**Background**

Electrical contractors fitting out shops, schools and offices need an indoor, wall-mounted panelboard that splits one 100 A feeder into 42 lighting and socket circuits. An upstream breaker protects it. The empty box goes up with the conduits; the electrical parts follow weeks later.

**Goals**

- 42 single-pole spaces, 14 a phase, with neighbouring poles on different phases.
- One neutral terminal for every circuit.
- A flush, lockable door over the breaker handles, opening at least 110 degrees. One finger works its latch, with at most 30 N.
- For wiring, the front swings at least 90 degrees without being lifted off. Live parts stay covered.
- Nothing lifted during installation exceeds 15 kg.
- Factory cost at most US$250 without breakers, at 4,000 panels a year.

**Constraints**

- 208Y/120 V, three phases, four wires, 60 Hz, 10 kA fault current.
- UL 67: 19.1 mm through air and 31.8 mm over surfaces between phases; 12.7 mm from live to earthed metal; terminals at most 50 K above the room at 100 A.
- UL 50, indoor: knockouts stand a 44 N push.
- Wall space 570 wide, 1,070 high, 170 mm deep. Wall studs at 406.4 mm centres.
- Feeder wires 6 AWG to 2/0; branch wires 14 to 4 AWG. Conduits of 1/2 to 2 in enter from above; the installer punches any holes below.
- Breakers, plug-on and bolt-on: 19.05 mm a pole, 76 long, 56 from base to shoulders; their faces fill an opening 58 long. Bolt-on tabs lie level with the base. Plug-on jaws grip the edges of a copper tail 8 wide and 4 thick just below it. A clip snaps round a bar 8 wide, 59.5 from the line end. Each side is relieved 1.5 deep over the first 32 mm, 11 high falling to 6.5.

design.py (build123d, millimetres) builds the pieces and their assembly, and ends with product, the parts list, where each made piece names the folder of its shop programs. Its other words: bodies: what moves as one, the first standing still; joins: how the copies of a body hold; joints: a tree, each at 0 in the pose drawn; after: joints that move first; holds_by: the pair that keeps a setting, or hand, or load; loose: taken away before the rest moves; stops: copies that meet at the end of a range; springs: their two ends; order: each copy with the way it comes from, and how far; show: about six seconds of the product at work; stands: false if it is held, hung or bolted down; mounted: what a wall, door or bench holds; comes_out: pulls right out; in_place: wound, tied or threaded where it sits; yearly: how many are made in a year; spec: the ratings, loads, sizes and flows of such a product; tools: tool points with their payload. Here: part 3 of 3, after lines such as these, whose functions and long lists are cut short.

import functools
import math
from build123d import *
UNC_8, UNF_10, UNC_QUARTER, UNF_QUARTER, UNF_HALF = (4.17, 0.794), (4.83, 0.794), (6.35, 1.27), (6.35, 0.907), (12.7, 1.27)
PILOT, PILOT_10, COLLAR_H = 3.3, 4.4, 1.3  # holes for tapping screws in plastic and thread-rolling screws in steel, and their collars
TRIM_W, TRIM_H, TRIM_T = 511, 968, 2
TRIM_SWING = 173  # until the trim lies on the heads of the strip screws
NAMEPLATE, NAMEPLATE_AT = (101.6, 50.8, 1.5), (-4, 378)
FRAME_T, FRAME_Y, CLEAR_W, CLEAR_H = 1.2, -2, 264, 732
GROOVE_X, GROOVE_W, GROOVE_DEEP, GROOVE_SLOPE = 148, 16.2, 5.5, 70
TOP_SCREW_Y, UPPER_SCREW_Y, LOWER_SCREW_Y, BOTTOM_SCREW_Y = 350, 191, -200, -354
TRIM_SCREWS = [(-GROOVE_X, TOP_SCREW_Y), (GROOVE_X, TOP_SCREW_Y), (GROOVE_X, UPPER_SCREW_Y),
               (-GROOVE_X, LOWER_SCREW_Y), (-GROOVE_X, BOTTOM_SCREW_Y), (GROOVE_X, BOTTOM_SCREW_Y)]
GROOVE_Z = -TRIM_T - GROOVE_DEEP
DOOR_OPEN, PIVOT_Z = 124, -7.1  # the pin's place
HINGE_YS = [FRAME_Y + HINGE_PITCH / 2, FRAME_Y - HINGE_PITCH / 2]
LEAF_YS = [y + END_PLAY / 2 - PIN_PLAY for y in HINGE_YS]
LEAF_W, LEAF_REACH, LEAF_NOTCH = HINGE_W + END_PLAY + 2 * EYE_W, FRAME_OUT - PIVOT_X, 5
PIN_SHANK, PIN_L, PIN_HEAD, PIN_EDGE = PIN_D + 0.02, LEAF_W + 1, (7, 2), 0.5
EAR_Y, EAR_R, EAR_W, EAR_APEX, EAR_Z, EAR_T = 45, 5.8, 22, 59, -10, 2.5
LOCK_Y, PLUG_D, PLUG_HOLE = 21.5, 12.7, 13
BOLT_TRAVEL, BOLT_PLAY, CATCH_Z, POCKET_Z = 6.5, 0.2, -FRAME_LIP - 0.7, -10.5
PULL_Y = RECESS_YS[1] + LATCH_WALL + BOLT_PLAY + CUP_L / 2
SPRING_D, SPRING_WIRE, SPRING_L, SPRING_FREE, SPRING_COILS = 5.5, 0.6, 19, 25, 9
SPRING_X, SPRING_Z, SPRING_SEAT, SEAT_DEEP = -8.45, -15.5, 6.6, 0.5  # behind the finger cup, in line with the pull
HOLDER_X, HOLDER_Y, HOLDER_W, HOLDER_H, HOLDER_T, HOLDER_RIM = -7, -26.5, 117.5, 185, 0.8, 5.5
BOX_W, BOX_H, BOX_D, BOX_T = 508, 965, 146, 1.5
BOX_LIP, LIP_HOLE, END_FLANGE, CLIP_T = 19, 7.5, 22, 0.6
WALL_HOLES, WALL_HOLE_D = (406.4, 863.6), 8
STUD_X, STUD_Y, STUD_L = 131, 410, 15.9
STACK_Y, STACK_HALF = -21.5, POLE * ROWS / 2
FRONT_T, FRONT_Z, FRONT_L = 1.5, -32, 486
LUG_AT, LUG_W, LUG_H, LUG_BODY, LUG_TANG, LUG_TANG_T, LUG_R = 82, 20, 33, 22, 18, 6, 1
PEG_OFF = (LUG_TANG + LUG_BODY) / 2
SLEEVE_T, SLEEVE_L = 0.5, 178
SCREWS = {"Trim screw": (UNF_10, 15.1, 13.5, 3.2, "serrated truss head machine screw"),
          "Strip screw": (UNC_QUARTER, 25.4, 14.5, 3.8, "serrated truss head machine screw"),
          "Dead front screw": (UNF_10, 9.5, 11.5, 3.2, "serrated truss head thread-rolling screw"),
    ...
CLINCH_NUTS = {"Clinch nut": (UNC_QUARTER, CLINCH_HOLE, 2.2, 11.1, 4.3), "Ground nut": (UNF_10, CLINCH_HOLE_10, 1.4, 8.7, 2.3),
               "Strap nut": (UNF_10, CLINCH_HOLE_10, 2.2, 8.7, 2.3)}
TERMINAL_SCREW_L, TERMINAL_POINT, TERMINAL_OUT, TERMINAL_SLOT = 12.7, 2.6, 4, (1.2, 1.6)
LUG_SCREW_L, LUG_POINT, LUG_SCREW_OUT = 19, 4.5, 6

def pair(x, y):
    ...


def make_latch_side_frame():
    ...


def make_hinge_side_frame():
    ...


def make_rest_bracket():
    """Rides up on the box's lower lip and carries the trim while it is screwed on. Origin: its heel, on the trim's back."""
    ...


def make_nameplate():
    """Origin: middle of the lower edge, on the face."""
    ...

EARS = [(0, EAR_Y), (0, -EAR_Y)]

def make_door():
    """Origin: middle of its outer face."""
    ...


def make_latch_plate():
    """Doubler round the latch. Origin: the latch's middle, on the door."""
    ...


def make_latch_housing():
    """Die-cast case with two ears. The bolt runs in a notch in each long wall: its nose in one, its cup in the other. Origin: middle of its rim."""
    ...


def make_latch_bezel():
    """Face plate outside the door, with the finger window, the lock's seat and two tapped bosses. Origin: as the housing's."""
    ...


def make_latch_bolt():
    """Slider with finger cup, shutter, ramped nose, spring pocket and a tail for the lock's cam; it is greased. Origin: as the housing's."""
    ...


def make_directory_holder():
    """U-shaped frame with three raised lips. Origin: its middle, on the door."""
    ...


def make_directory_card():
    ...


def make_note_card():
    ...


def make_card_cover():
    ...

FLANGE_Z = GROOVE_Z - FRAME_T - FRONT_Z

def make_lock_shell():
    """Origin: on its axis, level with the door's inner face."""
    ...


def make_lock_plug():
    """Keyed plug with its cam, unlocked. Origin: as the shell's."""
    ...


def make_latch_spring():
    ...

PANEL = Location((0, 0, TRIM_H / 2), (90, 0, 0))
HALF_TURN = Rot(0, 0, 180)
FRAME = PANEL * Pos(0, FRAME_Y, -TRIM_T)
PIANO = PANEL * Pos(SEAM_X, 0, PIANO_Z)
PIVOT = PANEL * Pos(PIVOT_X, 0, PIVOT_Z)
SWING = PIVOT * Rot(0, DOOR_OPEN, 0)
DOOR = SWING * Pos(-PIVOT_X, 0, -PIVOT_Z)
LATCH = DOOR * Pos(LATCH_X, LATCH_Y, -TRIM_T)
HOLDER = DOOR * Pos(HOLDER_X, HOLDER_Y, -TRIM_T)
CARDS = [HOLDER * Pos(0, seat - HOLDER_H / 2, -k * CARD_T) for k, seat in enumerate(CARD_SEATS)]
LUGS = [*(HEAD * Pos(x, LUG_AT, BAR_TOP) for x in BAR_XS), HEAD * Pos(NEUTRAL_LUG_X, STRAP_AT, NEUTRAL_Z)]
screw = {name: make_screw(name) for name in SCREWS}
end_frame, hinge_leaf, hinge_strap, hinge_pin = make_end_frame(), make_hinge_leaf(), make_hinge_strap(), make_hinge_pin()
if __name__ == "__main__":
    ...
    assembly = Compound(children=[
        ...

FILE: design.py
        FRAME * Pos(-GROOVE_X, 0) * make_latch_side_frame(),  # Latch side frame-1
        FRAME * Pos(GROOVE_X, 0) * make_hinge_side_frame(),  # Hinge side frame-1
        *[FRAME * turn * Pos(0, CLEAR_H / 2) * end_frame for turn in (Rot(), HALF_TURN)],  # End frame
        PANEL * Pos(0, BOX_LIP - BOX_H / 2, -TRIM_T) * make_rest_bracket(),  # Rest bracket-1
        PANEL * Pos(*NAMEPLATE_AT, NAMEPLATE[2]) * make_nameplate(),  # Nameplate-1
        *[PANEL * Pos(x, y, GROOVE_Z) * screw["Trim screw"] for x, y in TRIM_SCREWS],  # Trim screw
        *[PIVOT * Pos(0, y) * hinge_leaf for y in LEAF_YS],  # Hinge leaf
        *[PIVOT * Pos(0, y + LEAF_W / 2) * Rot(-90, 0, 0) * hinge_pin for y in LEAF_YS],  # Hinge pin
        *[SWING * Pos(0, y) * hinge_strap for y in HINGE_YS],  # Hinge strap
        DOOR * make_door(),  # Door-1
        LATCH * make_latch_plate(),  # Latch plate-1
        LATCH * make_latch_bezel(),  # Latch bezel-1
        LATCH * make_latch_housing(),  # Latch housing-1
        LATCH * make_latch_bolt(),  # Latch bolt-1
        LATCH * Pos(SPRING_X, PULL_Y, SPRING_Z) * Rot(0, 90, 0) * make_latch_spring(),  # Latch spring-1
        LATCH * Pos(0, LOCK_Y) * make_lock_shell(),  # Lock shell-1
        LATCH * Pos(0, LOCK_Y) * make_lock_plug(),  # Lock plug-1
        *[LATCH * Pos(x, y, EAR_Z - EAR_T) * Rot(180, 0, 0) * screw["Latch screw"] for x, y in EARS],  # Latch screw
        HOLDER * make_directory_holder(),  # Directory holder-1
        CARDS[0] * make_directory_card(),  # Directory card-1
        CARDS[1] * make_note_card(),  # Note card-1
        CARDS[2] * make_card_cover(),  # Card cover-1
    ])


# ---------------------------------------------------------------- product

def copies(name, last, first=1):
    return [f"{name}-{k}" for k in range(first, last + 1)]


def spot(place, x=0, y=0, z=0):
    return list((place * Pos(x, y, z)).position)


def way(place, x=0, y=0, z=0):
    return list((place * Pos(x, y, z)).position - place.position)


def threads(size, z0, z1, places=((0, 0),), male=False):
    return [{"male": male, "d": size[0], "pitch": size[1], "from": [x, y, z0], "to": [x, y, z1]} for x, y in places]


def put(names, source=(0, -1, 0), travel=150):
    return {"put": [names] if isinstance(names, str) else names, "from": list(source), "travel": travel}


def cover_threads(screw_y):
    return threads(UNF_10, FLANGE_Z, FLANGE_Z - FRONT_T - COLLAR_H, pair(GROOVE_X, abs(screw_y - STACK_Y) - FRONT_L / 2))


PAINTED = {"material": "steel DC01", "finish": "#858b8c paint"}
STRUCTURAL = {**PAINTED, "material": "mild steel S235"}
HIGH_STRENGTH = {**PAINTED, "material": "structural steel S355"}  # S355MC strip, which bends to one thickness
GALVANISED = {"material": "galvanised steel DX51D", "finish": "zinc steel"}
MOULDED = {"material": "PBT-GF30 V0", "finish": "black plastic"}
COPPER = {"material": "copper ETP", "finish": "copper"}
TINNED_COPPER = {"material": "copper ETP", "finish": "tin"}
TINNED_ALUMINIUM = {"material": "aluminium 6061-T6", "finish": "tin"}
DIE_CAST = {"material": "zinc", "finish": "zinc"}
PLATED = {"material": "steel", "finish": "zinc steel"}
THREAD_NAMES = {UNC_8: "8-32", UNF_10: "10-32", UNC_QUARTER: "1/4-20"}
PIANO_HINGE = {"bought": "weld-on continuous hinge 38 x 1.5 x 902, pin 4", **PAINTED}  # bought bare and painted with the trim
KEY_CYLINDER = {"bought": "wafer key lock cylinder 16 mm with locating rib and cam, quarter turn", "material": "brass", "finish": "brass"}

MADE = {
    "Box body": GALVANISED, "Bottom end wall": GALVANISED, "Top end wall": GALVANISED, "Left rail": GALVANISED, "Right rail": GALVANISED, "Bracket": GALVANISED,
    "Base module": MOULDED, "Lug base": MOULDED, "End base": MOULDED, "Bus cover": MOULDED, "End barrier": MOULDED,
    "Left neutral support": MOULDED, "Right neutral support": MOULDED, "Strap cap": MOULDED,
    "Bus insulator": {"material": "PC V0", "finish": "black plastic"},
    "Outer bus bar": COPPER, "Centre bus bar": COPPER, "Neutral strap": TINNED_COPPER,
    "Outer connector": TINNED_COPPER, "Centre connector": TINNED_COPPER, "Connector post": TINNED_COPPER,
    "Lug": TINNED_ALUMINIUM, "Terminal bar": TINNED_ALUMINIUM,
    "Dead front": PAINTED,
    "Top cover": {**PAINTED, "threads": cover_threads(TOP_SCREW_Y)}, "Bottom cover": {**PAINTED, "threads": cover_threads(BOTTOM_SCREW_Y)},
    "Trim plate": STRUCTURAL, "Fixed strip": STRUCTURAL, "Latch side frame": PAINTED, "Hinge side frame": PAINTED, "End frame": PAINTED,
    "Rest bracket": STRUCTURAL, "Hinge leaf": STRUCTURAL, "Hinge strap": HIGH_STRENGTH, "Door": STRUCTURAL, "Latch plate": PAINTED, "Directory holder": PAINTED,
    "Hinge pin": {"material": "cold-heading steel C10C", "finish": "zinc steel"},
    "Nameplate": {"material": "ABS", "finish": "white plastic"},
    "Latch bezel": DIE_CAST, "Latch housing": DIE_CAST, "Latch bolt": DIE_CAST,
    "Latch spring": {"material": "spring steel", "finish": "steel"},
    "Directory card": {"material": "card", "finish": "#e6d29a card"},
    "Note card": {"material": "card", "finish": "white card"},
    "Card cover": {"material": "PET", "finish": "clear"},
}
BOUGHT = {
    **{name: {"bought": f"{kind} {THREAD_NAMES[d, pitch]}, {length} long", **PLATED,
              "threads": threads((d, -pitch if "thread-rolling" in kind else pitch), 0, -length, male=True)}
       for name, ((d, pitch), length, _, _, kind) in SCREWS.items()},
    "Terminal screw": {"bought": "headless slotted wire binding screw 1/4-28 x 1/2 in, round point", **PLATED,
                       "threads": threads(UNF_QUARTER, 0, TERMINAL_POINT - TERMINAL_SCREW_L, male=True)},
    "Lug screw": {"bought": "socket set screw 1/2-20 x 3/4 in, round point", **TINNED_ALUMINIUM, "threads": threads(UNF_HALF, 0, LUG_POINT - LUG_SCREW_L, male=True)},
    "Bus screw": {"bought": "TAPPING 4.2x13"}, "Barrier screw": {"bought": "TAPPING 4.2x13"}, "Support screw": {"bought": "TAPPING 4.2x25"},
    "Stud": {"bought": "self-clinching stud 1/4-20 x 5/8 in", **PLATED, "threads": threads(UNC_QUARTER, 2, STUD_L, male=True)},
    "Flange nut": {"bought": "serrated flange nut 1/4-20", **PLATED, "threads": threads(UNC_QUARTER, 0, 6)},
    **{name: {"bought": f"self-clinching nut {THREAD_NAMES[size]}", **PLATED, "threads": threads(size, shank, -height)}
       for name, (size, _, shank, _, height) in CLINCH_NUTS.items()},
    "Spring nut": {"bought": "U clip nut 1/4-20", "material": "spring steel", "finish": "blackened steel", "threads": threads(UNC_QUARTER, -BOX_T, -BOX_T - 6)},
    "Strap sleeve": {"bought": f"heat-shrink sleeve 19 mm, 2 to 1, 600 V, {SLEEVE_L} long", "finish": "black plastic", "flexible": True,
                     "material": "LDPE"},  # cross-linked, flame-retardant polyolefin for 125 C
    **{name: {"bought": f"conical spring washer {size}", **PLATED}
       for name, size in (("Terminal bar washer", "no. 10, narrow"), ("Connector washer", "no. 10"), ("Lug washer", "1/4 in"))},
    "Trim hinge fixed leaf": PIANO_HINGE, "Trim hinge moving leaf": PIANO_HINGE, "Lock shell": KEY_CYLINDER, "Lock plug": KEY_CYLINDER,
}

UP, BEHIND = [0, 0, 1], [0, 1, 0]
DOOR_INSIDE, DOOR_OUTSIDE = way(DOOR, z=-1), way(DOOR, z=1)
FRAMES = ["Latch side frame-1", "Hinge side frame-1", *copies("End frame", 2), "Rest bracket-1"]
ON_DOOR = [*copies("Hinge strap", 2), "Latch plate-1", "Directory holder-1"]
PAPERS = {"directory card": "Directory card-1", "note card": "Note card-1", "card cover": "Card cover-1"}
UNSCREW = 360 * 20
TRIM_SCREW_JOINTS = [f"trim screw {k + 1}" for k in range(len(TRIM_SCREWS))]
LUG_SCREW_JOINTS = [f"lug screw {k + 1}" for k in range(len(LUGS))]
LUG_TURNS = (-9.5, 11)  # from the floor of the empty wire hole until the screw is out

# Current: feeder 208Y/120 V, 100 A, protected upstream > Lug-1 to 3 > bus bars A, B, C > 7 connectors each > 42 breaker spaces;
# back through Terminal bar-1 and 2 > Neutral strap > Lug-4, insulated from the box. Breakers, fillers for unused spaces and wires are the installer's.
# Each connector (31 mm2) and each neutral bar (57 mm2 beside a wire hole) carries the full 100 A.
# Earth: Terminal bar-3 > box > serrated nuts > rails > brackets > serrated screws > dead front and its covers > bare collars > serrated screws > trim
# > knurled hinge pins > the straps' bare eyes, which the door's weight presses on them > door. Serrated screws also bond the fixed strip to the box.
# A 10 kA short circuit drives neighbouring bars apart with 1 kN a metre, which the base modules' walls and floor take.
product = {
    "name": "42-circuit panelboard, 100 A main lugs",
    "yearly": 4000,
    "pieces": {**{name: {"folder": name.lower().replace(" ", "_"), **words} for name, words in MADE.items()}, **BOUGHT},
    "bodies": {
        "box": ["Box body-1"],  # with the 63 terminal screws, although they turn as the lug screws do
        "trim": ["Trim plate-1", "Trim hinge moving leaf-1", *FRAMES, "Nameplate-1", *copies("Hinge leaf", 2), *copies("Hinge pin", 2)],
        "door": ["Door-1", *ON_DOOR, "Latch bezel-1", "Latch housing-1", "Latch spring-1", "Lock shell-1", *copies("Latch screw", 2)],
        "bolt": ["Latch bolt-1"],
        "plug": ["Lock plug-1"],
        **{body: [name] for body, name in PAPERS.items()},
        **{name: [f"Trim screw-{k + 1}"] for k, name in enumerate(TRIM_SCREW_JOINTS)},
        **{name: [f"Lug screw-{k + 1}"] for k, name in enumerate(LUG_SCREW_JOINTS)},
    },
    "joins": [
        *[[name, "Box body-1", "press"] for name in copies("Stud", 4) + copies("Ground nut", 2)],  # self-clinching, as are the next two
        *[[nut, bar, "press"] for nut, bar in zip(copies("Clinch nut", 4), ("Outer bus bar-1", "Centre bus bar-1", "Outer bus bar-2", "Neutral strap-1"))],
        *[[name, "Neutral strap-1", "press"] for name in copies("Strap nut", 2)],
        *[[name, "Box body-1", "clamp"] for name in copies("Spring nut", 3)],
        *[[name, "Trim plate-1", "weld"] for name in (*FRAMES, *copies("Hinge leaf", 2), "Trim hinge moving leaf-1")],  # spot welds, as are the next two
        ["Trim hinge fixed leaf-1", "Fixed strip-1", "weld"],
        *[[name, "Door-1", "weld"] for name in ON_DOOR],
        *[[f"Hinge pin-{k}", f"Hinge leaf-{k}", "press"] for k in (1, 2)],
        ["Lock shell-1", "Latch bezel-1", "press"],
        ["Nameplate-1", "Trim plate-1", "glue"],
    ],

    "joints": [
        {"name": "trim", "type": "hinge", "on": "box", "moves": "trim", "at": spot(PIANO), "axis": UP, "range": [0, TRIM_SWING], "holds_by": "hand",
         "after": {**dict.fromkeys(TRIM_SCREW_JOINTS, UNSCREW), "door": -DOOR_OPEN}},
        {"name": "door", "type": "hinge", "on": "trim", "moves": "door", "at": spot(PIVOT, y=HINGE_YS[0]), "axis": UP, "range": [-DOOR_OPEN, 0],
         "holds_by": "hand", "after": {"latch": BOLT_TRAVEL}},  # to open; pushed shut, the nose's ramp moves the bolt
        {"name": "latch", "type": "slide", "on": "door", "moves": "bolt", "at": spot(LATCH, 0, PULL_Y, SPRING_Z), "axis": way(LATCH, x=1), "range": [0, BOLT_TRAVEL]},
        {"name": "lock", "type": "hinge", "on": "door", "moves": "plug", "at": spot(LATCH, y=LOCK_Y), "axis": DOOR_INSIDE, "range": [0, 90],
         "holds_by": ["Lock shell-1", "Lock plug-1"]},  # at 90 its cam stands behind the bolt's tail, and the latch can't be worked
        *[{"name": name, "type": "screw", "on": "box", "moves": name, "at": spot(PANEL, x, y, GROOVE_Z), "axis": [0, -1, 0], "pitch": UNF_10[1],
           "range": [0, UNSCREW], "comes_out": True} for name, (x, y) in zip(TRIM_SCREW_JOINTS, TRIM_SCREWS)],
        *[{"name": name, "type": "screw", "on": "box", "moves": name, "at": spot(place, 0, PEG_OFF, LUG_H), "axis": [0, -1, 0], "pitch": UNF_HALF[1],
           "range": [360 * turns for turns in LUG_TURNS], "comes_out": True} for name, place in zip(LUG_SCREW_JOINTS, LUGS)],
        *[{"name": body, "type": "slide", "on": "door", "moves": body, "at": spot(HOLDER), "axis": UP, "range": [0, HOLDER_H], "loose": True} for body in PAPERS],
    ],
    "stops": [
        {"joint": "trim", "at": 0, "between": ["Latch side frame-1", "Dead front-1"]},
        *[{"joint": "trim", "at": TRIM_SWING, "between": ["Trim plate-1", name]} for name in copies("Strip screw", 3)],
        *[{"joint": "door", "at": 0, "between": [name, "Trim plate-1"]} for name in ("Door-1", *copies("Hinge strap", 2))],
        {"joint": "door", "at": -DOOR_OPEN, "between": ["Door-1", "Latch side frame-1"]},
        {"joint": "latch", "at": 0, "between": ["Latch bolt-1", "Latch housing-1"]},
        {"joint": "latch", "at": BOLT_TRAVEL, "between": ["Latch bolt-1", "Latch housing-1"]},
    ],
    "springs": [{"copy": "Latch spring-1", "from": ["bolt", spot(LATCH, SPRING_X, PULL_Y, SPRING_Z)],
                 "to": ["door", spot(LATCH, SPRING_X + SPRING_L, PULL_Y, SPRING_Z)]}],
    "order": [
        {"put": ["Box body-1"]},
        put(copies("Stud", 4) + copies("Ground nut", 2), BEHIND, 30),
        put("Bottom end wall-1", (0, 0, -1), 40),
        put("Top end wall-1", UP, 40),
        put(copies("Corner screw", 2) + copies("Corner screw", 6, 5), (-1, 0, 0), 20),
        put(copies("Corner screw", 4, 3) + copies("Corner screw", 8, 7), (1, 0, 0), 20),
        {"put": copies("Spring nut", 3), "path": [[-20, 0, 0], [0, -30, 0]]},
        put("Terminal bar-3"), put(copies("Terminal bar washer", 4, 3)), put(copies("Terminal bar screw", 4, 3)), put(copies("Terminal screw", 63, 43)),
        {"group": "phase A", "steps": [{"put": ["Outer bus bar-1"]}, put("Clinch nut-1", BEHIND)]},
        {"group": "phase B", "steps": [{"put": ["Centre bus bar-1"]}, put("Clinch nut-2", BEHIND)]},
        {"group": "phase C", "steps": [{"put": ["Outer bus bar-2"]}, put("Clinch nut-3", BEHIND)]},
        {"group": "neutral", "steps": [{"put": ["Neutral strap-1"]},
                                       {"put": ["Strap sleeve-1"], "in_place": "threaded"},  # slid over the crank while wide, then shrunk
                                       put(["Clinch nut-4", *copies("Strap nut", 2)], BEHIND)]},
        {"group": "interior", "steps": [
            {"put": ["Left rail-1", "Right rail-1"]},
            put(["Lug base-1", "End base-1"]), *[put(name) for name in copies("Base module", 7)],
            put(["Left neutral support-1", "Right neutral support-1"]), put(copies("Rail screw", 10)),
            put("@phase A"), put("@phase B"), put("@phase C"), put("Bus insulator-1"), put(copies("Connector post", 7)),
            put(copies("Centre connector", 7) + copies("Outer connector", 14)),
            put(copies("Connector washer", 21)), put(copies("Connector screw", 7) + copies("Foot screw", 14)),
            *[put(name) for name in copies("Bus cover", 7)], put(copies("Module screw", 14)),
            put(copies("End barrier", 2)), put(copies("Barrier screw", 6) + copies("Bus screw", 3)),
            put("@neutral"), put(copies("Strap cap", 2)), put(copies("Bus screw", 7, 4)), put(copies("Terminal bar", 2)), put(copies("Terminal bar washer", 2)),
            put(copies("Terminal bar screw", 2) + copies("Support screw", 2)), put(copies("Terminal screw", 42)),
            put(copies("Lug", 4)), put(copies("Lug washer", 4)), put(copies("Lug bolt", 4)), put(copies("Lug screw", 4)),
            put(copies("Bracket", 4)), put(copies("Rail screw", 14, 11))]},
        put("@interior"), put(copies("Flange nut", 4)),
        {"group": "dead front", "steps": [{"put": ["Dead front-1"]}, put(["Top cover-1", "Bottom cover-1"], BEHIND), put(copies("Dead front screw", 4))]},
        put("@dead front"), put(copies("Dead front screw", 8, 5)),
        {"group": "door", "steps": [{"put": ["Door-1"]}, put(ON_DOOR, DOOR_INSIDE, 60)]},
        {"group": "lock", "steps": [{"put": ["Latch bezel-1"]}, put(["Lock shell-1", "Lock plug-1"], DOOR_INSIDE, 40)]},
        {"group": "trim", "steps": [
            {"put": ["Trim plate-1"]},
            put(FRAMES, BEHIND, 40), put(copies("Hinge leaf", 2), BEHIND, 40),
            put(["Trim hinge fixed leaf-1", "Trim hinge moving leaf-1"], BEHIND, 40), put("Fixed strip-1", travel=40),
            {"put": ["@door"], "path": [[-15, 0, 0], [-2, -2.5, 0], [0, -60, 0]]},
            {"put": copies("Hinge pin", 2), "path": [[0, 0, PIN_L + 5], [0, 40, 0]]},
            put("@lock", DOOR_OUTSIDE, 40), put("Latch bolt-1", DOOR_INSIDE, 40), put("Latch spring-1", DOOR_INSIDE, 40),
            put("Latch housing-1", DOOR_INSIDE, 40), put(copies("Latch screw", 2), DOOR_INSIDE, 40),
            *[put(name, UP, 600) for name in PAPERS.values()], put("Nameplate-1", travel=20)]},
        put("@trim"), put(copies("Strip screw", 3), travel=30), put(copies("Trim screw", 6), travel=40),
    ],
    "show": [
        {"move": {"door": -110, "latch": BOLT_TRAVEL}, "seconds": 0.9}, {"move": {"door": -DOOR_OPEN}, "seconds": 0.2},
        {"move": {"latch": 0}, "seconds": 0.2}, {"move": {"lock": 90}, "seconds": 0.4}, {"move": {"lock": 0}, "seconds": 0.4},
        {"move": {"latch": BOLT_TRAVEL}, "seconds": 0.2}, {"move": {"door": -30}, "seconds": 0.8},
        {"move": {"latch": 0, **dict.fromkeys(TRIM_SCREW_JOINTS, UNSCREW)}, "seconds": 0.5},
        {"move": {"trim": 115, "door": -110}, "seconds": 1.5}, {"move": {"trim": 0, "door": 0}, "seconds": 1.3},
        {"move": dict.fromkeys(TRIM_SCREW_JOINTS, 0), "seconds": 0.4},
    ],
    "stands": False,
    "mounted": ["Box body-1"],
    "spec": {"volts": 208, "amps": 100, "hz": 60, "ka": 10, "cooling": "AN",
             "size": [None, None, TRIM_H],
             "grams": 32000, "watts_lost": 10,  # estimates, without breakers
             "mates": [["Lug-2", "lug M6", spot(LUGS[1]), BEHIND],
                       ["Top end wall-1", "conduit knockouts 1/2 to 2 in"], ["Bus cover-1", "3/4 in branch breaker"], ["Box body-1", f"holes {WALL_HOLES[0]}"]],
             "swap": {"pull": [0, -1, 0], "grip": "Dead front-1", "release": "screws", "live": False, "tools": True},  # the trim's six, then its own four
             "work": [{"drive": "latch", "by": "finger", "out": "latch", "travel": BOLT_TRAVEL}]},
}
